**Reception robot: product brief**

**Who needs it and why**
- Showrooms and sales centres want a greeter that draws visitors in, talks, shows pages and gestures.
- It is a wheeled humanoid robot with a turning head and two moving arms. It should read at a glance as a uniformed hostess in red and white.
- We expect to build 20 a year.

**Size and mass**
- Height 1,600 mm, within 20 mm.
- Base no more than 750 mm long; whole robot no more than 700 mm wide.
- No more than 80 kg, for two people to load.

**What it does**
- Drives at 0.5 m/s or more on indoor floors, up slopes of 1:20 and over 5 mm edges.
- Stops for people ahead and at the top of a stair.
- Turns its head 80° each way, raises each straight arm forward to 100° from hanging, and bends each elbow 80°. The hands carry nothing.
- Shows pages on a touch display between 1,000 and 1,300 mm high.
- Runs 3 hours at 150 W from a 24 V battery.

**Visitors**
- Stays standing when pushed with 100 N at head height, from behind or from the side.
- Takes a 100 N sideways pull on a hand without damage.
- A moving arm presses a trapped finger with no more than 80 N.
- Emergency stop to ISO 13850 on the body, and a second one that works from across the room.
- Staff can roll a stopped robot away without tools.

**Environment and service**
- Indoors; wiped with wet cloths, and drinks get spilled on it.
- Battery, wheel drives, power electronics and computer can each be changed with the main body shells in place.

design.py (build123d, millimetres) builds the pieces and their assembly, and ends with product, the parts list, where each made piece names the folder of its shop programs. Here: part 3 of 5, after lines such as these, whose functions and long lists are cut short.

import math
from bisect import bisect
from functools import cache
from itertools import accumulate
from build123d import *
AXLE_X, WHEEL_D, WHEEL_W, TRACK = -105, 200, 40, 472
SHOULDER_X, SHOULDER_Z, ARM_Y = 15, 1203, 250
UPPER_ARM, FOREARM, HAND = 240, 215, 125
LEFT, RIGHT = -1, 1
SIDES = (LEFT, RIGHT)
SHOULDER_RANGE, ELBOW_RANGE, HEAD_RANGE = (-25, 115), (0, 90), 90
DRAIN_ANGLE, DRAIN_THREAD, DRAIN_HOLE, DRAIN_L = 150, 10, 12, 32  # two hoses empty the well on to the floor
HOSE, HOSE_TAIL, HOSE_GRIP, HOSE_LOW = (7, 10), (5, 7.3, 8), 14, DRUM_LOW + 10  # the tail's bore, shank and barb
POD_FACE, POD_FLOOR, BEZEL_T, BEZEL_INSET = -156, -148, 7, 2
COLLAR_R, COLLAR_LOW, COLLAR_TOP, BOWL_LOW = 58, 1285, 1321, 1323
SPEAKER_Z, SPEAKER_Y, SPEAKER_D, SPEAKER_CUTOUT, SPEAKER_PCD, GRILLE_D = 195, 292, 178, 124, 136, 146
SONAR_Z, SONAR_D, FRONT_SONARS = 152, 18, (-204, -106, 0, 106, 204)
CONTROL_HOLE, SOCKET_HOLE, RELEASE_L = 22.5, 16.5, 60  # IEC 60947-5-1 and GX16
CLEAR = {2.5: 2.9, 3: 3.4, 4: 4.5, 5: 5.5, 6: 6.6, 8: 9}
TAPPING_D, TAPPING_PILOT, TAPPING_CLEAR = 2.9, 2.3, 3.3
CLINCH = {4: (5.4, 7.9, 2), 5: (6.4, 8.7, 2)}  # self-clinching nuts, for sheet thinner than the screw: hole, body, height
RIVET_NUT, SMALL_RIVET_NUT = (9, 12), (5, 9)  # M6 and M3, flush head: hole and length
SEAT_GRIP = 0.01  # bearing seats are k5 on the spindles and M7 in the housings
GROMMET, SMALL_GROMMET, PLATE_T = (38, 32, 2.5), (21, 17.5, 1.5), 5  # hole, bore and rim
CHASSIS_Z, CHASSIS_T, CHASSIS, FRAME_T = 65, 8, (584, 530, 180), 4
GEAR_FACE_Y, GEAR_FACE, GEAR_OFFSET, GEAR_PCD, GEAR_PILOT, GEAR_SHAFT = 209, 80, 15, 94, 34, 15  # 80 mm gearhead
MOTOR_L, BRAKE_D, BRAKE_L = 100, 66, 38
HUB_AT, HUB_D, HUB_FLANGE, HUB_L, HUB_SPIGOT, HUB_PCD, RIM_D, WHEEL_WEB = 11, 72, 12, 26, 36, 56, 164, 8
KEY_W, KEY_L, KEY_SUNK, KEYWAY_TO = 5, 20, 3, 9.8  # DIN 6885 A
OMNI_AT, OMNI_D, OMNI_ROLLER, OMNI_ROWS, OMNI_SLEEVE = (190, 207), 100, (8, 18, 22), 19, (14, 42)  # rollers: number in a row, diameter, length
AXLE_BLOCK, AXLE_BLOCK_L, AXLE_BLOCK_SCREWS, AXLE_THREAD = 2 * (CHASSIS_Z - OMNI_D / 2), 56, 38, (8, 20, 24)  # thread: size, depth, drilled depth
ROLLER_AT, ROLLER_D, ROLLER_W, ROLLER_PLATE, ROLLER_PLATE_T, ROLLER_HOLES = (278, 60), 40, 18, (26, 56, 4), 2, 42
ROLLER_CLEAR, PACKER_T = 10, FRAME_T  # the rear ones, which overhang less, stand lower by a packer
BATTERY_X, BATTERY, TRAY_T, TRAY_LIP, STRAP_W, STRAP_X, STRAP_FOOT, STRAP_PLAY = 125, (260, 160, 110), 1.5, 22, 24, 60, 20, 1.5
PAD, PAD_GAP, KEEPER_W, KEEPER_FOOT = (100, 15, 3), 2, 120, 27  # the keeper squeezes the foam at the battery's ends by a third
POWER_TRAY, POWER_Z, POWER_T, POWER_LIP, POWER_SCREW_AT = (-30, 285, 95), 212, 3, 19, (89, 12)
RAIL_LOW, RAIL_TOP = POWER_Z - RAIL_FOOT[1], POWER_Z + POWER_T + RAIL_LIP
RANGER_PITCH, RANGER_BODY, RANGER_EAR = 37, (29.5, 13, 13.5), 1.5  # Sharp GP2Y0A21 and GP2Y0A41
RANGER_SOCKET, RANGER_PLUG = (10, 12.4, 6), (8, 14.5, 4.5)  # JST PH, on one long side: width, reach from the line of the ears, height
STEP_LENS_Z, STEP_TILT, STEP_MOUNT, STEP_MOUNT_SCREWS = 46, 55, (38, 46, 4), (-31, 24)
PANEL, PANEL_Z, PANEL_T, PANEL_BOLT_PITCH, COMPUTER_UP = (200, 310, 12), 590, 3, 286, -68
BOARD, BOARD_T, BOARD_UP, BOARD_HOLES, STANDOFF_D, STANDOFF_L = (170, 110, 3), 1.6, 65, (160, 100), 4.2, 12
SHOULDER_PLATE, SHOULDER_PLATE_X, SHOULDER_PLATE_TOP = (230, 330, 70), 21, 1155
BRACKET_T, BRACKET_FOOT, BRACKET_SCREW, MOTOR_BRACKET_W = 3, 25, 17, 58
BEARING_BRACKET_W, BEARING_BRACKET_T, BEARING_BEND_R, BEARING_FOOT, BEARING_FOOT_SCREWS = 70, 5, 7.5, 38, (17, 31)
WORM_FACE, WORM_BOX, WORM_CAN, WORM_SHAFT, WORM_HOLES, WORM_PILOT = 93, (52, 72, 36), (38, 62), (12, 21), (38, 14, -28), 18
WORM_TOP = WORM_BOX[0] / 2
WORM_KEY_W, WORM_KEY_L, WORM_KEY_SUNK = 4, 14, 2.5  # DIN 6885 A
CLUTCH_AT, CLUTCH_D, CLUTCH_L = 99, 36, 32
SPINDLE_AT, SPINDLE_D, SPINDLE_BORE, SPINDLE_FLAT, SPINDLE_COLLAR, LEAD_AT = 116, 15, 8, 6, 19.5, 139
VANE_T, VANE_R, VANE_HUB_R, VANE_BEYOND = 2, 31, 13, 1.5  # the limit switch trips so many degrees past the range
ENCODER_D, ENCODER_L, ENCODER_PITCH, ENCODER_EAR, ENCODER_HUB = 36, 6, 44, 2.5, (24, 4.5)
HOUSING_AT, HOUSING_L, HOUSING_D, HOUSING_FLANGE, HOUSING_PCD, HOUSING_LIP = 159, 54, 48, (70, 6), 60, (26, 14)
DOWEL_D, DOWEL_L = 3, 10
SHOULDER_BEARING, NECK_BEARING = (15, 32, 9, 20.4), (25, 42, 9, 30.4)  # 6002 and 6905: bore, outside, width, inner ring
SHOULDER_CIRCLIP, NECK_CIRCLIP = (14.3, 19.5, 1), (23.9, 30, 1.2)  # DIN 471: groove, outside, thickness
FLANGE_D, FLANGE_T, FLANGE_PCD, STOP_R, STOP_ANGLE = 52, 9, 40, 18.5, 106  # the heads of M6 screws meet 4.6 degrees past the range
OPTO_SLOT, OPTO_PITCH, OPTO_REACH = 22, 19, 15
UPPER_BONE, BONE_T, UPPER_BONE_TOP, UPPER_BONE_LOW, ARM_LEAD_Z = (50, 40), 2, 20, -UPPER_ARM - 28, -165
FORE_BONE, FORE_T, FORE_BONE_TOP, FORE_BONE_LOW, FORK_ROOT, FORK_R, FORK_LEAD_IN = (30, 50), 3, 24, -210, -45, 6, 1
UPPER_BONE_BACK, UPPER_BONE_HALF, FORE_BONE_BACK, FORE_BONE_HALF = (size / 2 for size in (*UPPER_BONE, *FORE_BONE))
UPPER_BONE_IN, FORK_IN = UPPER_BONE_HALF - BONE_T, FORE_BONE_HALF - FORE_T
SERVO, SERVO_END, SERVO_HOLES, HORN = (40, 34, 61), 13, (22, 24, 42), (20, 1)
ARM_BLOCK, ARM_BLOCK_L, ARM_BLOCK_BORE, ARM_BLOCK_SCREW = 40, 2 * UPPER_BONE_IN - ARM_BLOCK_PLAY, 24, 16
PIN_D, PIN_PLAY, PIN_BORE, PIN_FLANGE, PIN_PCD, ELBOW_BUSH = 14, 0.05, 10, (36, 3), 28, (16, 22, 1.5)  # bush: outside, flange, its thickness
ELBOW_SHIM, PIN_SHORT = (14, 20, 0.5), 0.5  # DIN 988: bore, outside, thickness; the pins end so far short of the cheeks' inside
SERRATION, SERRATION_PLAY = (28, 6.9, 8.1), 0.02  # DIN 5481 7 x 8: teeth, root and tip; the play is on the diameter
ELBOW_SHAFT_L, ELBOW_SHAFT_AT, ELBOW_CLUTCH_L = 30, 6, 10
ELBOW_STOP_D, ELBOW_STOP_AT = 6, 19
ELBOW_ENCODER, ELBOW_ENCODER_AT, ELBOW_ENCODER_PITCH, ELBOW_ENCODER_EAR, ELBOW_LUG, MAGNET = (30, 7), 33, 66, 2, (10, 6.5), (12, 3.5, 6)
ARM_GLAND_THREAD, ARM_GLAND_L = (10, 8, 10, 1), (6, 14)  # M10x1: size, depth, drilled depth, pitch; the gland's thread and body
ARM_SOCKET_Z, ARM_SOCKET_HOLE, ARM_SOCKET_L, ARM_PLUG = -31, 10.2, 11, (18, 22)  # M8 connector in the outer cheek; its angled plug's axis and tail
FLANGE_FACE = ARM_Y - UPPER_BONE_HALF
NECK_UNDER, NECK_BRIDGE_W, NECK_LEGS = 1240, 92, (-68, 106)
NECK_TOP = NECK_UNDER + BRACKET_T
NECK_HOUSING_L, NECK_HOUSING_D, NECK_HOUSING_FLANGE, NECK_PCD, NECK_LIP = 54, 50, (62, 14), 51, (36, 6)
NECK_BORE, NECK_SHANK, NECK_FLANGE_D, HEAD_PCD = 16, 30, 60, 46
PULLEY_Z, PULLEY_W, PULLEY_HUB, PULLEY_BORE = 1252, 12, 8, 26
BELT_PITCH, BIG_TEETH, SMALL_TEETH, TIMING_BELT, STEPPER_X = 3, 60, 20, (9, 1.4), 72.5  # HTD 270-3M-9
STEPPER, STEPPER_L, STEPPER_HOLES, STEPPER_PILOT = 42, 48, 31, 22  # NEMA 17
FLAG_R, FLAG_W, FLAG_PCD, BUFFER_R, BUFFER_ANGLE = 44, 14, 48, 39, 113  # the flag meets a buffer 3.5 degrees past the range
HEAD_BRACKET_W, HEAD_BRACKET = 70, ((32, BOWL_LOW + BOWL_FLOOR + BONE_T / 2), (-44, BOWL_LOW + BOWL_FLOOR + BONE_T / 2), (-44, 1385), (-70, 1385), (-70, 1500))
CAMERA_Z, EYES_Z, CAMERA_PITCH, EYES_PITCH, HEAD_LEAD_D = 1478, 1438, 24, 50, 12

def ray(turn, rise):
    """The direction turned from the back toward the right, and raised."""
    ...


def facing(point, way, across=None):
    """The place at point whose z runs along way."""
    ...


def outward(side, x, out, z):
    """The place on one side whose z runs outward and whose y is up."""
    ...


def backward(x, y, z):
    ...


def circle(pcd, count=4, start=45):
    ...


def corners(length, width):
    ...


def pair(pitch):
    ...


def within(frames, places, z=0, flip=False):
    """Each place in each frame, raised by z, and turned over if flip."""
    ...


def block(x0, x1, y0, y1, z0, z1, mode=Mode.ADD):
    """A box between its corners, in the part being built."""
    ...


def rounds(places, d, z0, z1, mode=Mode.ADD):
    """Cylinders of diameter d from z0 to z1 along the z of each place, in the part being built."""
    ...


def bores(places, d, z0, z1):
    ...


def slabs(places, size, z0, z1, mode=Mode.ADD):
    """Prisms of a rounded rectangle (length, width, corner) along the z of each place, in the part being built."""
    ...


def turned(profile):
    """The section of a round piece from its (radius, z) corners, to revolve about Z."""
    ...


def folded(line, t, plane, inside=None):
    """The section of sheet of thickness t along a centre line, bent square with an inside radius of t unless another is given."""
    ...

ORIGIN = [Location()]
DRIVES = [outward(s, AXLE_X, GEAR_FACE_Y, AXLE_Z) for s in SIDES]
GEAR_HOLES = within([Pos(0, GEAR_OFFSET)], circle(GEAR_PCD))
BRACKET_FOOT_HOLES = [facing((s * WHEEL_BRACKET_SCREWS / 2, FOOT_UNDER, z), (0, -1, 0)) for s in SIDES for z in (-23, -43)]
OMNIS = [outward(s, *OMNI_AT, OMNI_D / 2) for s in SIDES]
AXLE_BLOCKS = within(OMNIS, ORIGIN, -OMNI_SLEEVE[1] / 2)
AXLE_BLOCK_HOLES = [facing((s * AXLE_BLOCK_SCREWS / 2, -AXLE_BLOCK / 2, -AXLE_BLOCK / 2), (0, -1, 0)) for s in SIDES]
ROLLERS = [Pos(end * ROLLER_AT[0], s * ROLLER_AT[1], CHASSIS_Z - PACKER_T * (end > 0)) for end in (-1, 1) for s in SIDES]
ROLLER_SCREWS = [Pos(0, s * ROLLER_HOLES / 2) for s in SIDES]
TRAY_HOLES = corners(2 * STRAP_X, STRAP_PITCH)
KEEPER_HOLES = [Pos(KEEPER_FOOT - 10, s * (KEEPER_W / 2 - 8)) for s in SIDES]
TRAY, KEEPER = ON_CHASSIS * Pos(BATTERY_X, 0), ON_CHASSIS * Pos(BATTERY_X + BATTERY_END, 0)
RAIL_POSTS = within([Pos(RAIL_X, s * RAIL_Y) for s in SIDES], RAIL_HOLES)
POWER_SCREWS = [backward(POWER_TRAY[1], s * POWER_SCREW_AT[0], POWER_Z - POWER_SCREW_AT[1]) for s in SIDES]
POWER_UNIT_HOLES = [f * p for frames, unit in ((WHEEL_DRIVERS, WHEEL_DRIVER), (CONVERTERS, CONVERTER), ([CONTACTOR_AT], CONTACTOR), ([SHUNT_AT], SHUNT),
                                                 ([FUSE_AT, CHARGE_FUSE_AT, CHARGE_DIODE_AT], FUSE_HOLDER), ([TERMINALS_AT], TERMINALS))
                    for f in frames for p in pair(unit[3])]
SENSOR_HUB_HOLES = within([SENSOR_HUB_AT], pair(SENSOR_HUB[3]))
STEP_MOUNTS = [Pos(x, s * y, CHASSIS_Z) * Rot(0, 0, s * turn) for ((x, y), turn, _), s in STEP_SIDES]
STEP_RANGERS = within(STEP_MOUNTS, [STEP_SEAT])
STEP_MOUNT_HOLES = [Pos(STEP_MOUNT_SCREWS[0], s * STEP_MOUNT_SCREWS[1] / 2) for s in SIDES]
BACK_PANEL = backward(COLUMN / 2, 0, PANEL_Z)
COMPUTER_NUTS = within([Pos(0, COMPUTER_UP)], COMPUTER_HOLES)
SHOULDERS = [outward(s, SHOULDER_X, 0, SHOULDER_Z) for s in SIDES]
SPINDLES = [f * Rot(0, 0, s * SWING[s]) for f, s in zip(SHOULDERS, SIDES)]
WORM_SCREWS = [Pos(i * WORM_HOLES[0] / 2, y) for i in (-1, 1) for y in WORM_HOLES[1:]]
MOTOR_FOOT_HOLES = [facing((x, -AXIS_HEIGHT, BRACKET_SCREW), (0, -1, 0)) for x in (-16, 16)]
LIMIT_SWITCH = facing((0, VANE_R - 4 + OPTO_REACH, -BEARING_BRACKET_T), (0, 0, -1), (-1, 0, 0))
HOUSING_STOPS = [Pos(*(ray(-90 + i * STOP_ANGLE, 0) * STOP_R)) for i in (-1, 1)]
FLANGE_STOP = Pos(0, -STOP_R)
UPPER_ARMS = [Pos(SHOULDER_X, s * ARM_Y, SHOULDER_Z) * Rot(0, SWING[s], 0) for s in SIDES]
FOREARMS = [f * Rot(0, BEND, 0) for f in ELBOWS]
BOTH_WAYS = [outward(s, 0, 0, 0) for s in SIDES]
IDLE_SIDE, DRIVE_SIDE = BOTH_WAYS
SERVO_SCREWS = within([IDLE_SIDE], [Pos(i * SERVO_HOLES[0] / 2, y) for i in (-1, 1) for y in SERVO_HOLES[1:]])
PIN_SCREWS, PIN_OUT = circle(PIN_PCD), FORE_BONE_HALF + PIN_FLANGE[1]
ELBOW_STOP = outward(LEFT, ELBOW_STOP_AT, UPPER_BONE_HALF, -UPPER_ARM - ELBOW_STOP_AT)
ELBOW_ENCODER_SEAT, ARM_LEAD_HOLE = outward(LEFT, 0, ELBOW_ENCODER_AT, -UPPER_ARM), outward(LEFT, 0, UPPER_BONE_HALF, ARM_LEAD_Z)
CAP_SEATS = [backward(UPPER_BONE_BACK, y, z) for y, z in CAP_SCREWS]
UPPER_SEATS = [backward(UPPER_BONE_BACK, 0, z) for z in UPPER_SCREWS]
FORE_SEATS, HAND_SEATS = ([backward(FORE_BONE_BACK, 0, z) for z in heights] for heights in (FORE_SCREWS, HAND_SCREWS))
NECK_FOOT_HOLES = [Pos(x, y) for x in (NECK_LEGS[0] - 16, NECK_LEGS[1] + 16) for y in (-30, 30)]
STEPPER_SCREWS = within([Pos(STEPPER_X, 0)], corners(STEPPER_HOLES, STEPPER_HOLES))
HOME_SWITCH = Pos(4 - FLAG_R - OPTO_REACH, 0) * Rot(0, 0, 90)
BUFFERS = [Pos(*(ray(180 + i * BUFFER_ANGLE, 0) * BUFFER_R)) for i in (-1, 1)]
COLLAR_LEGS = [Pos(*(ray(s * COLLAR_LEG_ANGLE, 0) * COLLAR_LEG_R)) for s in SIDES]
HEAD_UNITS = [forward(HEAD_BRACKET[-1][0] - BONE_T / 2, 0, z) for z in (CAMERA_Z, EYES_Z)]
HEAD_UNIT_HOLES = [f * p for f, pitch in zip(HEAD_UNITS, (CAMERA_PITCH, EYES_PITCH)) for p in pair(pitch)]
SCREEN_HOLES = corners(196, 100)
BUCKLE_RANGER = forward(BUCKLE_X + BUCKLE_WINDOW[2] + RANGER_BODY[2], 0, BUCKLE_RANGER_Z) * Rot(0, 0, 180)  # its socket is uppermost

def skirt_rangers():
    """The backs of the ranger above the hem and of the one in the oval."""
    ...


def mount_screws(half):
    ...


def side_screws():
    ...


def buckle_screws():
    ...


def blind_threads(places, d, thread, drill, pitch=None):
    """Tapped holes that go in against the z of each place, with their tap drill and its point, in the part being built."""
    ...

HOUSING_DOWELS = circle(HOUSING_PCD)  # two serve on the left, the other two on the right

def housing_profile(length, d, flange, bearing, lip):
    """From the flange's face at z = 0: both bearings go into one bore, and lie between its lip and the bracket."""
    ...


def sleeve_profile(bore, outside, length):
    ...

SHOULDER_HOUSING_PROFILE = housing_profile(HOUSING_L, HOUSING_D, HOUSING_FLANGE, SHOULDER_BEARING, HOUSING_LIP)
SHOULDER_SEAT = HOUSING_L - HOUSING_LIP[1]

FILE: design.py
# A spacer lies between the inner rings, so that the spindle is pressed in without loading the balls.
SHOULDER_SPACER_PROFILE = sleeve_profile(SPINDLE_D + 0.1, SPINDLE_COLLAR, SHOULDER_SEAT - 2 * SHOULDER_BEARING[2])
STOP_THREAD, STOP_DRILL = 9.5, 11.5

def make_shoulder_housing():
    with BuildPart() as part:
        revolve(turned(SHOULDER_HOUSING_PROFILE), Axis.Z)
        bores(circle(HOUSING_PCD, start=0), CLEAR[4], 0, HOUSING_FLANGE[1])
        bores(HOUSING_DOWELS, DOWEL_D, 0, HOUSING_FLANGE[1])
        blind_threads(within(ORIGIN, HOUSING_STOPS, HOUSING_L), 6, STOP_THREAD, STOP_DRILL)
    return part.part


def make_shoulder_spacer():
    with BuildPart() as part:
        revolve(turned(SHOULDER_SPACER_PROFILE), Axis.Z)
    return part.part


# The spindle is measured from its inner end.
SPINDLE_L, SPINDLE_GROOVE, SPINDLE_SHOULDER = FLANGE_FACE - SPINDLE_AT, HOUSING_AT - SPINDLE_AT, HOUSING_AT + SHOULDER_SEAT - SPINDLE_AT
VANE_AT = HOUSING_AT - BEARING_BRACKET_T - OPTO_SLOT - VANE_T / 2
SPINDLE_FLAT_L = VANE_AT + VANE_T - SPINDLE_AT
SPINDLE_END_R, SPINDLE_SEAT_R = SPINDLE_D / 2 - 0.01, (SPINDLE_D + SEAT_GRIP) / 2
SHOULDER_SPINDLE_PROFILE = ((SPINDLE_BORE / 2, 0), (SPINDLE_END_R - 0.5, 0), (SPINDLE_END_R, 0.5), (SPINDLE_END_R, SPINDLE_GROOVE - 0.8), (SPINDLE_SEAT_R, SPINDLE_GROOVE - 0.2),
                            (SPINDLE_SEAT_R, SPINDLE_SHOULDER), (SPINDLE_COLLAR / 2, SPINDLE_SHOULDER),
                            (SPINDLE_COLLAR / 2, SPINDLE_L - FLANGE_T), (FLANGE_D / 2 - 0.5, SPINDLE_L - FLANGE_T), (FLANGE_D / 2, SPINDLE_L - FLANGE_T + 0.5),
                            (FLANGE_D / 2, SPINDLE_L - 0.5), (FLANGE_D / 2 - 0.5, SPINDLE_L), (SPINDLE_BORE / 2, SPINDLE_L))
LEAD_HOLE, LEAD_HOLE_D = facing((0, -SPINDLE_D / 2, LEAD_AT - SPINDLE_AT), (0, -1, 0)), 7.8


def circlip_groove(circlip, shaft, at):
    """Cuts the groove whose loaded flank lies the clip's thickness short of at, in the part being built."""
    groove, _, t = circlip
    revolve(turned([(groove / 2, at - t), (shaft, at - t), (shaft, at + 0.1), (groove / 2, at + 0.1)]), Axis.Z, mode=Mode.SUBTRACT)


def make_shoulder_spindle():
    with BuildPart() as part:
        revolve(turned(SHOULDER_SPINDLE_PROFILE), Axis.Z)
        circlip_groove(SHOULDER_CIRCLIP, SPINDLE_D, SPINDLE_GROOVE)
        block(-10, 10, SPINDLE_FLAT, 10, 0, SPINDLE_FLAT_L, Mode.SUBTRACT)
        bores([LEAD_HOLE], LEAD_HOLE_D, -SPINDLE_D / 2, 1)
        bores(circle(FLANGE_PCD), 5, SPINDLE_L - FLANGE_T, SPINDLE_L)
        bores([FLANGE_STOP], 6, SPINDLE_L - FLANGE_T, SPINDLE_L)
        blind_threads([Pos(0, 0, SPINDLE_L)], *ARM_GLAND_THREAD)
    return part.part


def make_limit_vane():
    """Fills the limit switch's slot over the arm's range, and leaves it just past each end."""
    with BuildPart() as part:
        with BuildSketch():
            Circle(VANE_R)
            turns = (SHOULDER_RANGE[0] - VANE_BEYOND, sum(SHOULDER_RANGE) / 2, SHOULDER_RANGE[1] + VANE_BEYOND)
            Polygon((0, 0), *(tuple(ray(90 - t, 0) * 2 * VANE_R)[:2] for t in reversed(turns)), align=None, mode=Mode.INTERSECT)
            Circle(VANE_HUB_R)
            with BuildSketch(mode=Mode.SUBTRACT):
                Circle(SPINDLE_D / 2 + 0.1)
                with Locations((0, SPINDLE_FLAT + 0.1 + 5)):
                    Rectangle(20, 10, mode=Mode.SUBTRACT)
        extrude(amount=VANE_T)
    return part.part


# ================================================================ arm channels
CHEEK_HOLES = [(Pos(0, 0), ARM_BLOCK_BORE), *((p, CLEAR[5]) for p in circle(FLANGE_PCD)), (Pos(0, ARM_BLOCK_SCREW), CLEAR[3]), (Pos(0, ARM_SOCKET_Z), ARM_SOCKET_HOLE)]
# The servo lies on one cheek, and clear of the other; a mandrel through the bush centres its output while its screws are tightened.
ARM_CHANNEL_HOLES = [*((cheek * p, d) for cheek in within(BOTH_WAYS, ORIGIN, UPPER_BONE_HALF) for p, d in CHEEK_HOLES),
                     *((p, CLEAR[2.5]) for p in within([Pos(0, 0, -UPPER_ARM)], SERVO_SCREWS, UPPER_BONE_HALF)), *((p, SMALL_RIVET_NUT[0]) for p in CAP_SEATS + UPPER_SEATS),
                     (ARM_LEAD_HOLE, SMALL_GROMMET[0])]
BUSH_SEAT, PIN_SEAT = outward(LEFT, 0, UPPER_BONE_HALF, -UPPER_ARM), outward(LEFT, 0, FORE_BONE_HALF, 0)


def make_arm_channel():
    """About the shoulder. Its cheeks are clamped to the spindle's flange through the arm block, and hold the elbow's bushes and stop; the same piece fits both arms."""
    with BuildPart() as part:
        with BuildSketch(Plane.XY.offset(UPPER_BONE_LOW)):
            Rectangle(*UPPER_BONE)
            offset(amount=-BONE_T, mode=Mode.SUBTRACT)
        extrude(amount=UPPER_BONE_TOP - UPPER_BONE_LOW)
        for place, d in ARM_CHANNEL_HOLES:
            bores([place], d, -BONE_T, 0)
        bores([BUSH_SEAT], ELBOW_BUSH[0], -UPPER_BONE[1], 0)
        bores([ELBOW_STOP], ELBOW_STOP_D, -UPPER_BONE[1], 0)
    return part.part


BLOCK_THREAD = (Pos(0, ARM_BLOCK_SCREW, ARM_BLOCK_L), 3, 7, 9)


def make_arm_block():
    """Slips into the channel at the shoulder, so that both cheeks carry a pull on the hand; the elbow's lead, with its plug, passes through its bore."""
    place, *thread = BLOCK_THREAD
    with BuildPart() as part:
        block(-ARM_BLOCK / 2, ARM_BLOCK / 2, -ARM_BLOCK / 2, ARM_BLOCK / 2, 0, ARM_BLOCK_L)
        bores(ORIGIN, ARM_BLOCK_BORE, 0, ARM_BLOCK_L)
        bores(circle(FLANGE_PCD), CLEAR[5], 0, ARM_BLOCK_L)
        blind_threads([place], *thread)
    return part.part


FOREARM_THREADS = within(BOTH_WAYS, PIN_SCREWS, FORE_BONE_HALF) + FORE_SEATS


def make_forearm_channel():
    """About the elbow. Both cheeks run on up as a fork over the arm channel, carry the elbow's pins, and meet its stop."""
    with BuildPart() as part:
        with BuildSketch(Plane.XY.offset(FORE_BONE_LOW)):
            Rectangle(*FORE_BONE)
            offset(amount=-FORE_T, mode=Mode.SUBTRACT)
        extrude(amount=FORE_BONE_TOP - FORE_BONE_LOW)
        with BuildSketch(Plane.YZ):
            RectangleRounded(2 * FORK_IN, -2 * FORK_ROOT, FORK_R)
        extrude(amount=FORE_BONE_BACK, both=True, mode=Mode.SUBTRACT)
        chamfer(part.edges().group_by(Axis.Z)[-1].filter_by(Axis.X).sort_by(Axis.Y)[1:3], FORK_LEAD_IN)
        bores([PIN_SEAT], PIN_D, -FORE_BONE[1], 0)
        bores(FOREARM_THREADS, 3, -FORE_T, 0)
        bores(HAND_SEATS, TAPPING_CLEAR, -FORE_T, 0)
    return part.part


# The pin is measured from its flange's outer face.
PIN_L, PIN_R = PIN_OUT - UPPER_BONE_IN - PIN_SHORT, (PIN_D - PIN_PLAY) / 2
PIN_PROFILE = ((PIN_BORE / 2 + 0.3, 0), (PIN_FLANGE[0] / 2 - 0.4, 0), (PIN_FLANGE[0] / 2, 0.4), (PIN_FLANGE[0] / 2, PIN_FLANGE[1] - 0.4), (PIN_FLANGE[0] / 2 - 0.4, PIN_FLANGE[1]),
               (PIN_R, PIN_FLANGE[1]), (PIN_R, PIN_L - 0.3), (PIN_R - 0.3, PIN_L), (PIN_BORE / 2 + 0.3, PIN_L), (PIN_BORE / 2, PIN_L - 0.3), (PIN_BORE / 2, 0.3))


def make_elbow_pin():
    """Goes through an ear of the forearm's fork into the bush; its bore passes the elbow's shaft, or holds the encoder's magnet."""
    with BuildPart() as part:
        revolve(turned(PIN_PROFILE), Axis.Z)
        bores(PIN_SCREWS, CLEAR[3], 0, PIN_FLANGE[1])
    return part.part


# ================================================================ neck
def make_neck_bridge():
    """About the neck's axis, on the shoulder plate."""
    t, top = BRACKET_T, NECK_UNDER - SHOULDER_PLATE_TOP
    a, b = NECK_LEGS[0] - t / 2, NECK_LEGS[1] + t / 2
    with BuildPart() as part:
        extrude(folded([(a - 22, t / 2), (a, t / 2), (a, top + t / 2), (b, top + t / 2), (b, t / 2), (b + 22, t / 2)], t, Plane.XZ), NECK_BRIDGE_W / 2, both=True)
        bores(NECK_FOOT_HOLES, CLEAR[5], 0, t)
        bores(ORIGIN, NECK_LIP[0], top, top + t)
        bores(circle(NECK_PCD), CLEAR[4], top, top + t)
        bores(within([HOME_SWITCH], pair(OPTO_PITCH)), 3, top, top + t)
        bores(BUFFERS, 6, top, top + t)
        bores(COLLAR_LEGS, TAPPING_CLEAR, top, top + t)
        with BuildSketch(Plane.XY.offset(top)):  # slots, to tension the belt
            with Locations((STEPPER_X, 0)):
                SlotCenterToCenter(3, STEPPER_PILOT + 0.4)
            with Locations(*STEPPER_SCREWS):
                SlotCenterToCenter(3, CLEAR[3])
        extrude(amount=t, mode=Mode.SUBTRACT)
    return part.part


NECK_HOUSING_PROFILE = housing_profile(NECK_HOUSING_L, NECK_HOUSING_D, NECK_HOUSING_FLANGE, NECK_BEARING, NECK_LIP)
NECK_SEAT = NECK_HOUSING_L - NECK_LIP[1]
NECK_SPACER_PROFILE = sleeve_profile(NECK_BEARING[0] + 0.1, NECK_SHANK, NECK_SEAT - 2 * NECK_BEARING[2])
PULLEY_SPACER_PROFILE = sleeve_profile(NECK_BEARING[0] + 0.1, NECK_SHANK, PULLEY_Z - NECK_UNDER)


NECK_THREAD, NECK_DRILL = 9, 11


def make_neck_housing():
    with BuildPart() as part:
        revolve(turned(NECK_HOUSING_PROFILE), Axis.Z)
        blind_threads(within(ORIGIN, circle(NECK_PCD), 0, True), 4, NECK_THREAD, NECK_DRILL)
    return part.part


def make_neck_spacer():
    with BuildPart() as part:
        revolve(turned(NECK_SPACER_PROFILE), Axis.Z)
    return part.part


def make_pulley_spacer():
    with BuildPart() as part:
        revolve(turned(PULLEY_SPACER_PROFILE), Axis.Z)
    return part.part


# The neck spindle is measured from its lower end.
NECK_GROOVE = 5
NECK_LOW = NECK_UNDER - NECK_SEAT - NECK_GROOVE
NECK_L, NECK_SHOULDER = BOWL_LOW - NECK_LOW, PULLEY_Z + PULLEY_W + PULLEY_HUB - NECK_LOW
NECK_FLAT, NECK_FLAT_W, NECK_FLAT_Z = PULLEY_BORE / 2 - 1, 6, NECK_SHOULDER - PULLEY_HUB / 2
NECK_SEAT_R, PULLEY_SEAT_R = (NECK_BEARING[0] + SEAT_GRIP) / 2, PULLEY_BORE / 2 - 0.015
NECK_SPINDLE_PROFILE = ((NECK_BORE / 2, 0), (NECK_SEAT_R - 1, 0), (NECK_SEAT_R, 1), (NECK_SEAT_R, PULLEY_Z + 0.5 - NECK_LOW), (PULLEY_SEAT_R, PULLEY_Z + 1.5 - NECK_LOW),
                        (PULLEY_SEAT_R, NECK_SHOULDER), (NECK_SHANK / 2, NECK_SHOULDER),
                        (NECK_SHANK / 2, NECK_L - FLANGE_T), (NECK_FLANGE_D / 2 - 0.5, NECK_L - FLANGE_T), (NECK_FLANGE_D / 2, NECK_L - FLANGE_T + 0.5),
                        (NECK_FLANGE_D / 2, NECK_L - 0.5), (NECK_FLANGE_D / 2 - 0.5, NECK_L), (NECK_BORE / 2, NECK_L))


def make_neck_spindle():
    with BuildPart() as part:
        revolve(turned(NECK_SPINDLE_PROFILE), Axis.Z)
        circlip_groove(NECK_CIRCLIP, NECK_BEARING[0], NECK_GROOVE)
        block(NECK_FLAT, 20, -10, 10, NECK_FLAT_Z - NECK_FLAT_W / 2, NECK_FLAT_Z + NECK_FLAT_W / 2, Mode.SUBTRACT)
        bores(circle(HEAD_PCD), 4, NECK_L - FLANGE_T, NECK_L)
    return part.part


FLAG_SCREWS = circle(FLAG_PCD, 2, 90)


def make_home_flag():
    with BuildPart() as part:
        with BuildSketch():
            Circle(FLAG_R)
            Rectangle(2 * FLAG_R, FLAG_W, align=(Align.MAX, Align.CENTER), mode=Mode.INTERSECT)
            Circle(29)
            Circle(19.2, mode=Mode.SUBTRACT)
        extrude(amount=VANE_T)
        bores(FLAG_SCREWS, CLEAR[3], 0, VANE_T)
    return part.part


def make_head_bracket():
    floor = HEAD_BRACKET[0][1]
    with BuildPart() as part:
        extrude(folded(HEAD_BRACKET, BONE_T, Plane.XZ), HEAD_BRACKET_W / 2, both=True)
        bores(circle(HEAD_PCD), CLEAR[4], floor - 2, floor + 2)
        bores(ORIGIN, NECK_BORE + 4, floor - 2, floor + 2)
        bores(HEAD_UNIT_HOLES, CLEAR[3], -BONE_T, 0)
        bores(HEAD_UNITS, HEAD_LEAD_D, -BONE_T, 0)
    return part.part


# ================================================================ bought parts, modelled simply
CAP_HEADS = {2.5: (4.5, 2), 3: (5.5, 2.5), 4: (7, 3), 5: (8.5, 4), 6: (10, 5), 8: (13, 6)}  # ISO 4762: head, key
BUTTON_HEADS = {2.5: (4.7, 1.3, 1.5), 3: (5.7, 1.65, 2), 4: (7.6, 2.2, 2.5), 5: (9.5, 2.75, 3)}  # ISO 7380: head, height, key


def socket(key, top, depth):
    with BuildSketch(Plane.XY.offset(top), mode=Mode.PRIVATE) as hexagon:
        RegularPolygon(key / 2, 6, major_radius=False)
    extrude(hexagon.sketch, -depth, mode=Mode.SUBTRACT)


def shank(d, length):
    return [(0, -length), (0.38 * d, -length), (d / 2, 0.12 * d - length), (d / 2, 0)]


def make_cap_screw(d, length):
    head, key = CAP_HEADS[d]
    with BuildPart() as part:
        revolve(turned([*shank(d, length), (head / 2, 0), (head / 2, 0.9 * d), (head / 2 - 0.1 * d, d), (0, d)]), Axis.Z)
        socket(key, d, 0.55 * d)
    return part.part


def make_button_screw(d, length):
    head, height, key = BUTTON_HEADS[d]
    with BuildPart() as part:
        revolve(turned([*shank(d, length), (head / 2, 0), (head / 2, 0.15 * height), (0.4 * head, 0.6 * height), (0.7 * key, height), (0, height)]), Axis.Z)
        socket(key, height, 0.6 * height)
    return part.part


def make_set_screw(d, length):
    with BuildPart() as part:
        revolve(turned([*shank(d, length), (0, 0)]), Axis.Z)
        socket(d / 2, 0, d / 2)
    return part.part


def make_tapping_screw(length):
    with BuildPart() as part:
        revolve(turned([(0, -length), (0.3, -length), (TAPPING_D / 2, 2.3 - length), (TAPPING_D / 2, 0), (2.75, 0), (2.75, 1.3), (1.8, 2.4), (0, 2.4)]), Axis.Z)
        block(-1.4, 1.4, -0.3, 0.3, 1, 3, Mode.SUBTRACT)
        block(-0.3, 0.3, -1.4, 1.4, 1, 3, Mode.SUBTRACT)
    return part.part


def make_shoulder_screw(d, length, thread, thread_l, head, head_h):
    """ISO 7379, from its shoulder; the head is at the far end."""
    with BuildPart() as part:
        revolve(turned([*shank(thread, thread_l), (d / 2 - 0.02, 0), (d / 2 - 0.02, length), (head / 2, length), (head / 2, length + head_h), (0, length + head_h)]), Axis.Z)
        socket(d / 2, length + head_h, 0.4 * d)
    return part.part


def make_dowel():
    with BuildPart() as part:
        rounds(ORIGIN, DOWEL_D, 0, DOWEL_L)
        chamfer(part.edges().filter_by(GeomType.CIRCLE), 0.3)
    return part.part


def make_nut(d, flats, height):
    with BuildPart() as part:
        with BuildSketch():
            RegularPolygon(flats / 2, 6, major_radius=False)
            Circle(d / 2, mode=Mode.SUBTRACT)
        extrude(amount=height)
    return part.part


def make_lock_nut(d, flats, height, top):
    with BuildPart() as part:
        add(make_nut(d, flats, height))
        revolve(turned([(d / 2, height), (0.47 * flats, height), (0.4 * flats, top), (d / 2, top)]), Axis.Z)
    return part.part


def make_clinch_nut(d):
    hole, body, height = CLINCH[d]
    with BuildPart() as part:
        revolve(turned([(d / 2, -0.9), (hole / 2, -0.9), (hole / 2, 0), (body / 2, 0), (body / 2, height), (d / 2, height)]), Axis.Z)
    return part.part


def make_ring(bore, outside, z0, z1):
    with BuildPart() as part:
        rounds(ORIGIN, outside, z0, z1)
        bores(ORIGIN, bore, z0, z1)
    return part.part


def make_circlip(size):
    groove, outside, t = size
    with BuildPart() as part:
        add(make_ring(groove, outside, -t, 0))
        block(-1, 1, 0, outside, -t, 0, Mode.SUBTRACT)
    return part.part


def make_inner_ring(bearing):
    return make_ring(bearing[0], bearing[3], 0, bearing[2])


def make_outer_ring(bearing):
    _, outside, width, inner = bearing
    r, seal = inner / 2 + 0.05, outside / 2 - 2.5
    with BuildPart() as part:
        revolve(turned([(r, 0.3), (seal, 0.3), (seal, 0), (outside / 2 - 0.3, 0), (outside / 2, 0.3), (outside / 2, width - 0.3), (outside / 2 - 0.3, width),
                        (seal, width), (seal, width - 0.3), (r, width - 0.3)]), Axis.Z)
    return part.part


def make_grommet(hole, bore, rim, wall):
    r, lip = hole / 2, hole / 2 + rim
    with BuildPart() as part:
        revolve(turned([(bore / 2, 2), (lip, 2), (lip, 0), (r, 0), (r, -wall), (lip, -wall), (lip, -wall - 2), (bore / 2, -wall - 2)]), Axis.Z)
    return part.part


MOTOR_SOCKET, BRAKE_SOCKET = Pos(0, GEAR_OFFSET + GEAR_FACE / 2 + 8, -80), Pos(14, GEAR_OFFSET + BRAKE_D / 2 + 6, -MOTOR_L - BRAKE_L / 2)
RELEASE_LEVER, RELEASE_ANCHOR = (Pos(-10, GEAR_OFFSET + BRAKE_D - 5, z - MOTOR_L) for z in (8 - BRAKE_L, -3))


def make_wheel_gearmotor():
    centre = [Pos(0, GEAR_OFFSET)]
    with BuildPart() as part:
        slabs(centre, (GEAR_FACE, GEAR_FACE, 4), -46, 0)
        slabs(centre, (GEAR_FACE - 2, GEAR_FACE - 2, 14), -MOTOR_L, -46)
        rounds(centre, BRAKE_D, -MOTOR_L - BRAKE_L, -MOTOR_L)
        x, y, z = RELEASE_LEVER.position
        rounds([facing((x, GEAR_OFFSET, z), (0, 1, 0))], 6, 0, BRAKE_D)  # the brake's release lever, and the anchor of its cable
        x, y, z = RELEASE_ANCHOR.position
        block(x - 6, x + 6, GEAR_OFFSET, y + 6, z - 3, z)
        bores([RELEASE_ANCHOR], 2.5, -3, 0)
        rounds(ORIGIN, GEAR_PILOT, 0, 3)
        for (x, y, z), half in ((MOTOR_SOCKET.position, 12), (BRAKE_SOCKET.position, 5)):  # keyed sockets
            block(x - half, x + half, GEAR_OFFSET, y, z - 7, z + 7)
        bores(ORIGIN, 20.1, -30, 3)
        bores(GEAR_HOLES, 6, -14, 0)
    return part.part


KEY_PLACE = facing((GEAR_SHAFT / 2 - KEY_SUNK, 0, HUB_AT + HUB_L / 2), (1, 0, 0), (0, 0, 1))


def make_key(width=KEY_W, length=KEY_L):
    with BuildPart() as part:
        with BuildSketch():
            SlotOverall(length, width)
        extrude(amount=width)
    return part.part


def make_wheel_shaft():
    end = HUB_AT + HUB_L - 0.5
    with BuildPart() as part:
        revolve(turned([(0, -29.9), (10, -29.9), (10, HUB_AT), (GEAR_SHAFT / 2, HUB_AT), (GEAR_SHAFT / 2, end - 0.5), (GEAR_SHAFT / 2 - 0.5, end), (0, end)]), Axis.Z)
        add(KEY_PLACE * make_key(), mode=Mode.SUBTRACT)
        bores(ORIGIN, 6, end - 15, end)
    return part.part


WHEEL_MID = TRACK / 2 - GEAR_FACE_Y


def make_wheel_core():
    with BuildPart() as part:
        rounds(ORIGIN, RIM_D, -WHEEL_W / 2, WHEEL_W / 2)
        for s in SIDES:
            bores(ORIGIN, RIM_D - 12, s * WHEEL_WEB / 2, s * WHEEL_W)
        bores(ORIGIN, HUB_SPIGOT, -WHEEL_W, WHEEL_W)
        bores(circle(HUB_PCD), CLEAR[6], -WHEEL_W, WHEEL_W)
        bores(circle(112, 8, 0), 26, -WHEEL_W, WHEEL_W)
    return part.part


def make_tyre():
    with BuildPart() as part:
        add(make_ring(RIM_D, WHEEL_D, -WHEEL_W / 2, WHEEL_W / 2))
        fillet([e for e in part.edges().filter_by(GeomType.CIRCLE) if e.radius > RIM_D / 2 + 1], 6)
    return part.part


def make_omni_wheel():
    """Its two rows of rollers turn on pins, but are drawn as one with it"""
    (count, d, length), r = OMNI_ROLLER, OMNI_D / 2
    pitch_r, rows = r - d / 2, (-OMNI_ROWS / 2, OMNI_ROWS / 2)
    end = math.sqrt(r ** 2 - (length / 2) ** 2) - pitch_r
    low, high = (end, 0, -length / 2), (end, 0, length / 2)
    half = Wire([Edge.make_three_point_arc(low, (d / 2, 0, 0), high), *Wire.make_polygon([high, (0, 0, length / 2), (0, 0, -length / 2), low], close=False).edges()])
    roller = Solid.revolve(Face(half), 360, Axis.Z)
    with BuildPart() as part:
        rounds(ORIGIN, 30, -(OMNI_ROWS + d) / 2, (OMNI_ROWS + d) / 2)
        for row, z in enumerate(rows):
            rounds(ORIGIN, 2 * pitch_r + 6, z - 3, z + 3)
            add([Rot(0, 0, 360 * (k + (1 - row) / 2) / count) * Pos(pitch_r, 0, z) * Rot(90, 0, 0) * Rot(0, 0, 90) * roller for k in range(count)])
        bores(ORIGIN, OMNI_SLEEVE[0] + 0.1, -OMNI_D, OMNI_D)
    return part.part


def make_omni_sleeve():
    """The inner rings of the omni wheel's bearings, with their spacers."""
    (d, length), face = OMNI_SLEEVE, (OMNI_ROWS + OMNI_ROLLER[1]) / 2 + 0.1
    with BuildPart() as part:
        rounds(ORIGIN, d, -length / 2, length / 2)
        for s in SIDES:
            rounds(ORIGIN, d + 6, s * face, s * length / 2)
        bores(ORIGIN, AXLE_THREAD[0] + 0.2, -length / 2, length / 2)
    return part.part


ROLLER_AXLE = outward(LEFT, 0, 0, ROLLER_CLEAR + ROLLER_D / 2 - CHASSIS_Z)


def make_roller_fork():
    """From the top of its plate."""
    z, half = ROLLER_AXLE.position.Z, ROLLER_PLATE[0] / 2
    with BuildPart() as part:
        slabs(ORIGIN, ROLLER_PLATE, -ROLLER_PLATE_T, 0)
        for s in SIDES:
            with BuildSketch(Plane.XZ.offset(s * (ROLLER_W / 2 + 1.2))):
                Polygon((-half, -1), (-6, z - 7), (6, z - 7), (half, -1), align=None)
            extrude(amount=1, both=True)
        rounds([ROLLER_AXLE], 6, -ROLLER_W / 2 - 4, ROLLER_W / 2 + 4)
        bores(ROLLER_SCREWS, CLEAR[5], -ROLLER_PLATE_T, 0)
    return part.part


def make_roller_wheel():
    with BuildPart() as part:
        add(make_ring(6.1, ROLLER_D, -ROLLER_W / 2, ROLLER_W / 2))
        fillet([e for e in part.edges().filter_by(GeomType.CIRCLE) if e.radius > 10], 2)
    return part.part


def make_drain():
    """From the underside of its flange."""
    r, (bore, tail, barb) = DRAIN_THREAD / 2, (d / 2 for d in HOSE_TAIL)
    with BuildPart() as part:
        revolve(turned([(bore, -DRAIN_L), (tail - 0.5, -DRAIN_L), (barb, 4 - DRAIN_L), (tail, 4 - DRAIN_L), (tail, -DRAIN_L / 2), (r, -DRAIN_L / 2),
                        (r, 0), (9, 0), (9, 0.5), (7, 1.2), (bore, 1.2)]), Axis.Z)
        socket(6, 1.2, 6)
    return part.part


BATTERY_SOCKETS = [backward(BATTERY[0] / 2 + 10, s * 42, BATTERY[2] - 18) for s in SIDES]  # discharge and charge


def make_battery():
    with BuildPart() as part:
        block(-BATTERY[0] / 2, BATTERY[0] / 2, -BATTERY[1] / 2, BATTERY[1] / 2, 0, BATTERY[2])
        fillet(part.edges(), 4)
        for place, size in zip(BATTERY_SOCKETS, ((24, 14, 2), (16, 12, 2))):
            slabs([place], size, -10, 0)
        slabs([Pos(BATTERY[0] / 2, 0)], (56, 88, 12), 60, 74)  # handle
        slabs([Pos(BATTERY[0] / 2 + 11, 0)], (22, 76, 6), 60, 74, Mode.SUBTRACT)
    return part.part


def make_battery_pad():
    """Foam tape on the tray's lip and on the keeper, at its free thickness."""
    length, width, t = PAD
    with BuildPart() as part:
        block(-length / 2, length / 2, -width / 2, width / 2, 0, t)
    return part.part


def make_unit(size, fins=0, holes=None):
    """A boxed unit on a flange, with a keyed socket strip along one edge of its top."""
    length, width, height, pitch = size
    body = pitch - 11
    with BuildPart() as part:
        slabs(ORIGIN, (length, width, 3), 0, 2)
        slabs(ORIGIN, (body, width, 3), 0, height - 6)
        block(-body / 2 + 4, body / 2 - 4, width / 2 - 12, width / 2 - 2, height - 6, height)
        for k in range(fins):
            x = (k + 0.5) * body / fins - body / 2
            block(x - 1, x + 1, 2 - width / 2, width / 2 - 16, height - 6, height)
        bores(holes or pair(pitch), CLEAR[4], 0, 2)
    return part.part


def make_ranger():
    """With its lead's plug in its socket."""
    length, width, height = RANGER_BODY
    with BuildPart() as part:
        block(-length / 2, length / 2, -width / 2, width / 2, 0, height - 0.5)
        slabs(ORIGIN, (RANGER_PITCH + 7.5, 7.5, 3.5), 0, RANGER_EAR)
        rounds(pair(20), 7, height - 0.5, height)
        for across, reach, high in (RANGER_SOCKET, RANGER_PLUG):
            block(-across / 2, across / 2, -reach, 0, 0, high)
        bores(pair(RANGER_PITCH), 3.2, 0, RANGER_EAR)
    return part.part


def make_sonar():
    with BuildPart() as part:
        revolve(turned([(0, -18), (SONAR_D / 2 - 1, -18), (SONAR_D / 2, -17), (SONAR_D / 2, 2), (10.5, 2), (10.5, 3), (9.5, 4), (7.5, 4), (7.5, 3), (0, 3)]), Axis.Z)
    return part.part


def make_speaker():
    r, g = SPEAKER_D / 2, GRILLE_D / 2
    with BuildPart() as part:
        revolve(turned([(0, -52), (35, -52), (35, -32), (SPEAKER_CUTOUT / 2 - 1, -6), (SPEAKER_CUTOUT / 2 - 1, 0), (r, 0), (r, 2), (r - 4, 5), (g + 2, 7), (g, 7),
                        (g, 2), (55, 2), (16, -20), (0, -15)]), Axis.Z)
        bores(circle(SPEAKER_PCD), CLEAR[3], 0, 2)
    return part.part


def make_grille():
    """Its fine mesh is drawn as a few rings of holes"""
    g = GRILLE_D / 2
    with BuildPart() as part:
        revolve(turned([(0, 7.5), (3, 7.5), (4, 6.8), (g - 1, 6.8), (g, 5.8), (g, 2), (g - 0.8, 2), (g - 0.8, 6), (0, 6)]), Axis.Z)
        bores([p for k in range(1, 6) for p in circle(24 * k, 8 * k, 0)], 2, 5, 8)
    return part.part


def make_control(hole, profile, depth):
    """A panel control: its knob outside, and a threaded barrel with the contacts behind."""
    r = (hole - 0.5) / 2
    with BuildPart() as part:
        revolve(turned([(0, -depth), (r - 2, -depth), (r - 2, -14), (r, -14), (r, 0), *profile]), Axis.Z)
    return part.part


def make_stop_button():
    return make_control(CONTROL_HOLE, [(15, 0), (15, 8), (9, 8), (9, 16), (20, 16), (20, 23), (14, 28), (0, 30)], 42)


def make_main_switch():
    with BuildPart() as part:
        add(make_control(CONTROL_HOLE, [(15, 0), (15, 6), (11, 6), (11, 12), (0, 12)], 42))
        slabs(ORIGIN, (7, 22, 2), 12, 22)
    return part.part


def make_charge_socket():
    return make_control(SOCKET_HOLE, [(10, 0), (10, 2), (8, 2), (8, 8), (6.3, 8), (6.3, 0), (0, 0)], 22)


def make_release_knob():
    """Pulls both brakes off by a cable each, and locks with a quarter turn; drawn pushed in, as one with its barrel"""
    with BuildPart() as part:
        add(make_control(SOCKET_HOLE, [(10, 0), (10, 3), (4, 3), (4, 22), (0, 22)], RELEASE_L))
        slabs(ORIGIN, (10, 36, 4), 20, 30)
    return part.part


def make_screen():
    with BuildPart() as part:
        slabs(ORIGIN, (184, 142, 3), 0, POD_FLOOR - POD_FACE + BEZEL_T - 3)
        slabs(SCREEN_HOLES, (14, 12, 3), 0, 1.5)
        slabs(ORIGIN, (100, 110, 3), -10, 0)
        bores(SCREEN_HOLES, TAPPING_CLEAR, 0, 2)
    return part.part


def make_microphone():
    with BuildPart() as part:
        rounds(ORIGIN, 9.7, -5, 0)
    return part.part


def make_worm_gearmotor():
    width, length, thick = WORM_BOX
    with BuildPart() as part:
        slabs([Pos(0, WORM_TOP - length / 2)], (width, length, 4), -thick, 0)
        rounds([facing((0, WORM_TOP - length, -thick / 2), (0, -1, 0))], WORM_CAN[0], 0, WORM_CAN[1])
        block(-6, 6, WORM_TOP - length, WORM_TOP - 6 - length - WORM_CAN[1], -4 - thick / 2, 4 - thick / 2)  # keyed socket
        rounds(ORIGIN, WORM_PILOT - 0.04, 0, 2)
        bores(ORIGIN, WORM_SHAFT[0] + 0.06, -28, 2)
        bores(WORM_SCREWS, 4, -9, 0)
    return part.part


def d_shaft(d, z0, z1, flat_from):
    with BuildPart() as part:
        rounds(ORIGIN, d, z0, z1)
        block(-d, d, -d, 0.5 - d / 2, flat_from, z1, Mode.SUBTRACT)
    return part.part


WORM_KEY = facing((0, WORM_SHAFT[0] / 2 - WORM_KEY_SUNK, CLUTCH_AT - WORM_FACE + WORM_KEY_L / 2), (0, 1, 0), (0, 0, 1))
WORM_KEY_TOP = WORM_SHAFT[0] / 2 - WORM_KEY_SUNK + WORM_KEY_W

def make_worm_shaft():
    with BuildPart() as part:
        rounds(ORIGIN, WORM_SHAFT[0], -27.9, WORM_SHAFT[1])
        add(WORM_KEY * make_key(WORM_KEY_W, WORM_KEY_L), mode=Mode.SUBTRACT)
    return part.part


CLUTCH_SCREWS = [facing((0, flat, z), (0, 1, 0)) for flat, z in ((WORM_KEY_TOP, WORM_KEY_L / 2), (SPINDLE_FLAT, CLUTCH_L - 9))]
CLUTCH_SCREW_L = 8


def make_slip_clutch():
    """Its two hubs slip on each other at 6 N m, and may lie 1 mm out of line, but are drawn as one"""
    with BuildPart() as part:
        rounds(ORIGIN, CLUTCH_D - 6, 0, CLUTCH_L)
        rounds(ORIGIN, CLUTCH_D, 11, 19)
        bores(ORIGIN, WORM_SHAFT[0], 0, SPINDLE_AT - CLUTCH_AT)
        block(-WORM_KEY_W / 2, WORM_KEY_W / 2, 0, WORM_KEY_TOP + 0.2, 0, SPINDLE_AT - CLUTCH_AT - 1, Mode.SUBTRACT)
        bores(ORIGIN, SPINDLE_D, SPINDLE_AT - CLUTCH_AT - 1, CLUTCH_L)
        bores(CLUTCH_SCREWS, 5, 0, 20)
    return part.part


def make_encoder():
    with BuildPart() as part:
        rounds(ORIGIN, ENCODER_D, 0, ENCODER_L)
        slabs(ORIGIN, (ENCODER_PITCH + 8, 9, 4), 0, ENCODER_EAR)
        bores(ORIGIN, 20.1, 0, ENCODER_L)
        bores(pair(ENCODER_PITCH), CLEAR[3], 0, ENCODER_EAR)
    return part.part


ROTOR_SCREW = facing((0, -SPINDLE_END_R, ENCODER_L + ENCODER_HUB[1] / 2), (0, -1, 0))


def make_encoder_rotor():
    with BuildPart() as part:
        rounds(ORIGIN, 20, 0, ENCODER_L + 0.1)
        rounds(ORIGIN, ENCODER_HUB[0], ENCODER_L + 0.1, ENCODER_L + ENCODER_HUB[1])
        bores(ORIGIN, SPINDLE_D, 0, ENCODER_L + ENCODER_HUB[1])
        bores([ROTOR_SCREW], 3, -1, 5)
    return part.part


def make_optical_switch():
    """It stands on its ears; the fork looks toward -Y."""
    with BuildPart() as part:
        slabs(ORIGIN, (OPTO_PITCH + 7, 7, 3), 0, 3)
        block(-4, 4, -4, 4, 0, OPTO_SLOT + 6)
        for s in SIDES:
            block(-3, 3, -OPTO_REACH - 2, 0, OPTO_SLOT + s * 2.5, OPTO_SLOT + s * 6)
        bores(pair(OPTO_PITCH), CLEAR[3], 0, 3)
    return part.part


SERVO_FACE = SERVO[1] - UPPER_BONE_IN


def make_servo():
    width, _, length = SERVO
    with BuildPart() as part:
        slabs([DRIVE_SIDE * Pos(0, length / 2 - SERVO_END)], (width, length, 4), -UPPER_BONE_IN, SERVO_FACE)
        block(-11, 11, -3, 3, 0, length - SERVO_END + 5)  # two keyed sockets on the bus
        bores([DRIVE_SIDE], 14.1, -0.1, SERVO_FACE)
        bores(SERVO_SCREWS, 2.5, UPPER_BONE_IN - 6, UPPER_BONE_IN)
    return part.part


def serration(z0, z1, play=0, mode=Mode.ADD):
    """The elbow shaft's teeth, or with play their socket, in the part being built."""
    teeth, *diameters = SERRATION
    outline = Wire.make_polygon([ray(180 * k / teeth, 0) * ((diameters[k % 2] + play) / 2) + Vector(0, 0, z0) for k in range(2 * teeth)])
    extrude(Face(outline), z1 - z0, dir=(0, 0, 1), mode=mode)


def make_elbow_shaft():
    """A screw through its bore clamps it in the servo's output; it floats endwise in the clutch."""
    with BuildPart() as part:
        serration(0, ELBOW_SHAFT_L)
        bores(ORIGIN, 3.2, 0, ELBOW_SHAFT_L)
    return part.part


def make_servo_horn():
    with BuildPart() as part:
        rounds(ORIGIN, HORN[0], SERVO_FACE + 0.1, SERVO_FACE + HORN[1])
        rounds(ORIGIN, 14, 0, SERVO_FACE + HORN[1])
        serration(ELBOW_SHAFT_AT, SERVO_FACE + HORN[1], mode=Mode.SUBTRACT)
        bores(ORIGIN, 3, 0, ELBOW_SHAFT_AT)
    return part.part


def make_elbow_clutch():
    """Its hub slips in its flange at 2.5 N m, but they are drawn as one"""
    with BuildPart() as part:
        rounds(ORIGIN, PIN_FLANGE[0], 0, ELBOW_CLUTCH_L)
        rounds(ORIGIN, 20, 0, ELBOW_CLUTCH_L + 3.5)
        bores(PIN_SCREWS, CLEAR[3], 0, ELBOW_CLUTCH_L)
        serration(0, ELBOW_CLUTCH_L + 3.5, SERRATION_PLAY, Mode.SUBTRACT)
    return part.part


def make_elbow_stop():
    r, length = ELBOW_STOP_D / 2, FORE_BONE[1]
    with BuildPart() as part:
        revolve(turned([(r - 1.2, 0), (r - 0.4, 0), (r, 0.6), (r, length - 0.6), (r - 0.4, length), (r - 1.2, length)]), Axis.Z)
        slabs([Rot(0, 0, -45) * Pos(r, 0)], (2 * r, 0.4, 0.1), 0, length, Mode.SUBTRACT)  # its slit faces away from the fork
    return part.part


def make_elbow_encoder():
    (d, length), width = ELBOW_ENCODER, ELBOW_LUG[0]
    with BuildPart() as part:
        rounds(ORIGIN, d, 0, length)
        slabs(ORIGIN, (ELBOW_ENCODER_PITCH + 8, width, 4), 0, ELBOW_ENCODER_EAR)
        block(-5, 5, 0, d / 2 + 2, 1, length - 1)  # keyed socket
        bores(pair(ELBOW_ENCODER_PITCH), TAPPING_CLEAR, 0, ELBOW_ENCODER_EAR)
    return part.part


def make_elbow_magnet():
    d, height, length = MAGNET
    r = (PIN_BORE - PIN_PLAY) / 2
    with BuildPart() as part:
        revolve(turned([(0, -length), (r - 0.5, -length), (r, 1 - length), (r, 0), (d / 2, 0), (d / 2, height), (0, height)]), Axis.Z)
    return part.part


def make_elbow_bush():
    outside, flange, t = ELBOW_BUSH
    tight = outside / 2 + 0.025  # sold oversize for a seat of H7
    with BuildPart() as part:
        revolve(turned([(PIN_D / 2, -BONE_T), (outside / 2 - 0.3, -BONE_T), (tight, 0.5 - BONE_T), (tight, 0), (flange / 2, 0), (flange / 2, t),
                        (PIN_D / 2 + 0.3, t), (PIN_D / 2, t - 0.3)]), Axis.Z)
    return part.part


def make_arm_gland():
    thread, body = ARM_GLAND_L
    with BuildPart() as part:
        add(make_nut(4, 13, 3))
        revolve(turned([(2, -thread), (5, -thread), (5, 4), (6, 4), (6, body - 3), (3.5, body), (2, body)]), Axis.Z)
    return part.part


def make_arm_socket():
    """From the cheek's outer face; it goes in from behind, and its nut lies outside."""
    with BuildPart() as part:
        with BuildSketch(Plane.XY.offset(-BONE_T)):
            RegularPolygon(6.5, 6, major_radius=False)
        extrude(amount=-3)
        rounds(ORIGIN, 10, -ARM_SOCKET_L, 4)
        rounds(ORIGIN, 8, 4, ARM_SOCKET_L)
    return part.part


def make_arm_plug():
    """Angled. Its coupling nut turns on it, but they are drawn as one"""
    height, tail = ARM_PLUG
    with BuildPart() as part:
        revolve(turned([(0, ARM_SOCKET_L), (4, ARM_SOCKET_L), (4, 5), (5.5, 5), (5.5, 13), (4.5, 13), (4.5, height + 3), (3.5, height + 4), (0, height + 4)]), Axis.Z)
        add(facing((0, 0, height), (0, 1, 0)) * Solid.make_cone(3.8, 2.5, tail))
    return part.part


def make_stepper():
    with BuildPart() as part:
        slabs(ORIGIN, (STEPPER, STEPPER, 4), -STEPPER_L, 0)
        rounds(ORIGIN, STEPPER_PILOT, 0, 2)
        block(-4, 4, -8, 8, -STEPPER_L - 4, -STEPPER_L)  # keyed socket
        bores(ORIGIN, 5.06, -40, 2)
        bores(corners(STEPPER_HOLES, STEPPER_HOLES), 3, -5, 0)
    return part.part


def make_stepper_shaft():
    return d_shaft(5, -39.9, 24, 4)


def pulley_d(teeth):
    return teeth * BELT_PITCH / math.pi - TIMING_BELT[1]


def pulley(teeth, bore, hub_d, hub_from, hub_to):
    rounds(ORIGIN, pulley_d(teeth), 0, PULLEY_W)
    rounds([Pos(0, 0, 0), Pos(0, 0, PULLEY_W - 1)], pulley_d(teeth) + 5, 0, 1)
    rounds(ORIGIN, hub_d, hub_from, hub_to)
    bores(ORIGIN, bore, -PULLEY_HUB, PULLEY_W + PULLEY_HUB)


BIG_PULLEY_SCREW = facing((NECK_FLAT, 0, PULLEY_W + PULLEY_HUB / 2), (1, 0, 0))
SMALL_PULLEY_SCREW = facing((0, -2, -3.5), (0, -1, 0))


def make_head_pulley():
    with BuildPart() as part:
        pulley(BIG_TEETH, PULLEY_BORE, 38, PULLEY_W, PULLEY_W + PULLEY_HUB)
        bores([BIG_PULLEY_SCREW], 4, 0, 8)
        bores(FLAG_SCREWS, 3, PULLEY_W - 8, PULLEY_W)
    return part.part


def make_motor_pulley():
    with BuildPart() as part:
        pulley(SMALL_TEETH, 5, 14, -7, 0)
        bores([SMALL_PULLEY_SCREW], 3, 0, 6)
    return part.part


def make_timing_belt():
    def loop(grow):
        big, small = pulley_d(BIG_TEETH) / 2 + grow, pulley_d(SMALL_TEETH) / 2 + grow
        lean = math.degrees(math.acos((big - small) / STEPPER_X))
        a, b = ([Vector(x, 0) + ray(s * lean, 0) * r for s in SIDES] for x, r in ((0, big), (STEPPER_X, small)))
        return Wire([Edge.make_three_point_arc(a[0], (-big, 0), a[1]), Edge.make_line(a[1], b[1]),
                     Edge.make_three_point_arc(b[1], (STEPPER_X + small, 0), b[0]), Edge.make_line(b[0], a[0])])
    with BuildPart() as part:
        extrude(Face(loop(TIMING_BELT[1]), [loop(0)]), TIMING_BELT[0], dir=(0, 0, 1))
    return part.part


def make_camera():
    with BuildPart() as part:
        slabs(ORIGIN, (36, 36, 3), 0, 20)
        rounds(ORIGIN, 16, 20, 36)
        bores(pair(CAMERA_PITCH), 3, 0, 7)
    return part.part


def make_eye_panel():
    with BuildPart() as part:
        slabs(ORIGIN, (100, 34, 3), 0, 12)
        rounds(pair(60), 26, 12, 14)
        bores(pair(EYES_PITCH), 3, 0, 7)
    return part.part


# ================================================================ assembly
if __name__ == "__main__":
    def up(frames, z, flip=False):
        return within(frames, ORIGIN, z, flip)

    rangers = [*skirt_rangers(), BUCKLE_RANGER]
    bearing_seats = (0, SHOULDER_SEAT - SHOULDER_BEARING[2])
    shoulder_bearings = [f * Pos(0, 0, HOUSING_AT + z) for f in SHOULDERS for z in bearing_seats]
    neck_bearings = [Pos(0, 0, NECK_UNDER - z) for z in (NECK_SEAT, NECK_BEARING[2])]
    encoders, limit_switches = up(SHOULDERS, HOUSING_AT - BEARING_BRACKET_T, True), within(up(SHOULDERS, HOUSING_AT), [LIMIT_SWITCH])
    home_switch, stepper = Pos(0, 0, NECK_TOP) * HOME_SWITCH, Pos(STEPPER_X, 0, NECK_UNDER)
    big_pulley, small_pulley = Pos(0, 0, PULLEY_Z), Pos(STEPPER_X, 0, PULLEY_Z)
    board = BACK_PANEL * Pos(0, BOARD_UP, STANDOFF_L)
    computer_at = BACK_PANEL * Pos(0, COMPUTER_UP, PANEL_T)
    worm_shafts, elbow_drives, elbow_idlers = up(SPINDLES, WORM_FACE), within(FOREARMS, [DRIVE_SIDE]), within(FOREARMS, [IDLE_SIDE])
    arm_sockets, elbow_encoders = within(SPINDLES, [Pos(0, ARM_SOCKET_Z)], ARM_Y + UPPER_BONE_HALF), within(UPPER_ARMS, [ELBOW_ENCODER_SEAT])
    torso_screws = mount_screws(1) + side_screws()
    front_screws = mount_screws(-1) + buckle_screws()

    # Where the copies of each piece stand; a screw's z points back along its way in.
    at = {
        "Wheel bracket screw": within(DRIVES, BRACKET_FOOT_HOLES), "Gearhead screw": within(DRIVES, GEAR_HOLES, FRAME_T),
        "Hub screw": up(DRIVES, HUB_AT + HUB_L + 1.6), "Wheel screw": within(DRIVES, circle(HUB_PCD), WHEEL_MID + WHEEL_WEB / 2),
        "M5 clinch nut": within(up(SHOULDERS, WORM_FACE), MOTOR_FOOT_HOLES, -BRACKET_T, True),
        "M4 clinch nut": within([BACK_PANEL], COMPUTER_NUTS, 0, True) + up(POWER_UNIT_HOLES, -POWER_T, True),
        "Arm rivet nut": within(UPPER_ARMS, UPPER_SEATS + CAP_SEATS), "Arm grommet": within(UPPER_ARMS, [ARM_LEAD_HOLE]),
        "Axle screw": up(OMNIS, OMNI_SLEEVE[1] / 2), "Axle block screw": within(AXLE_BLOCKS, AXLE_BLOCK_HOLES), "Roller screw": within(ROLLERS, ROLLER_SCREWS, -ROLLER_PLATE_T, True),
        "Strap screw": within([TRAY], TRAY_HOLES, 2 * TRAY_T), "Keeper screw": within([KEEPER], KEEPER_HOLES, TRAY_T),
        "Base unit screw": up(POWER_UNIT_HOLES + SENSOR_HUB_HOLES, 2), "Rail screw": up(RAIL_POSTS, RAIL_TOP), "Power tray screw": POWER_SCREWS,
        "Step ranger screw": within(STEP_RANGERS, pair(RANGER_PITCH), RANGER_EAR), "Step mount screw": within(STEP_MOUNTS, STEP_MOUNT_HOLES, -STEP_MOUNT[2], True),
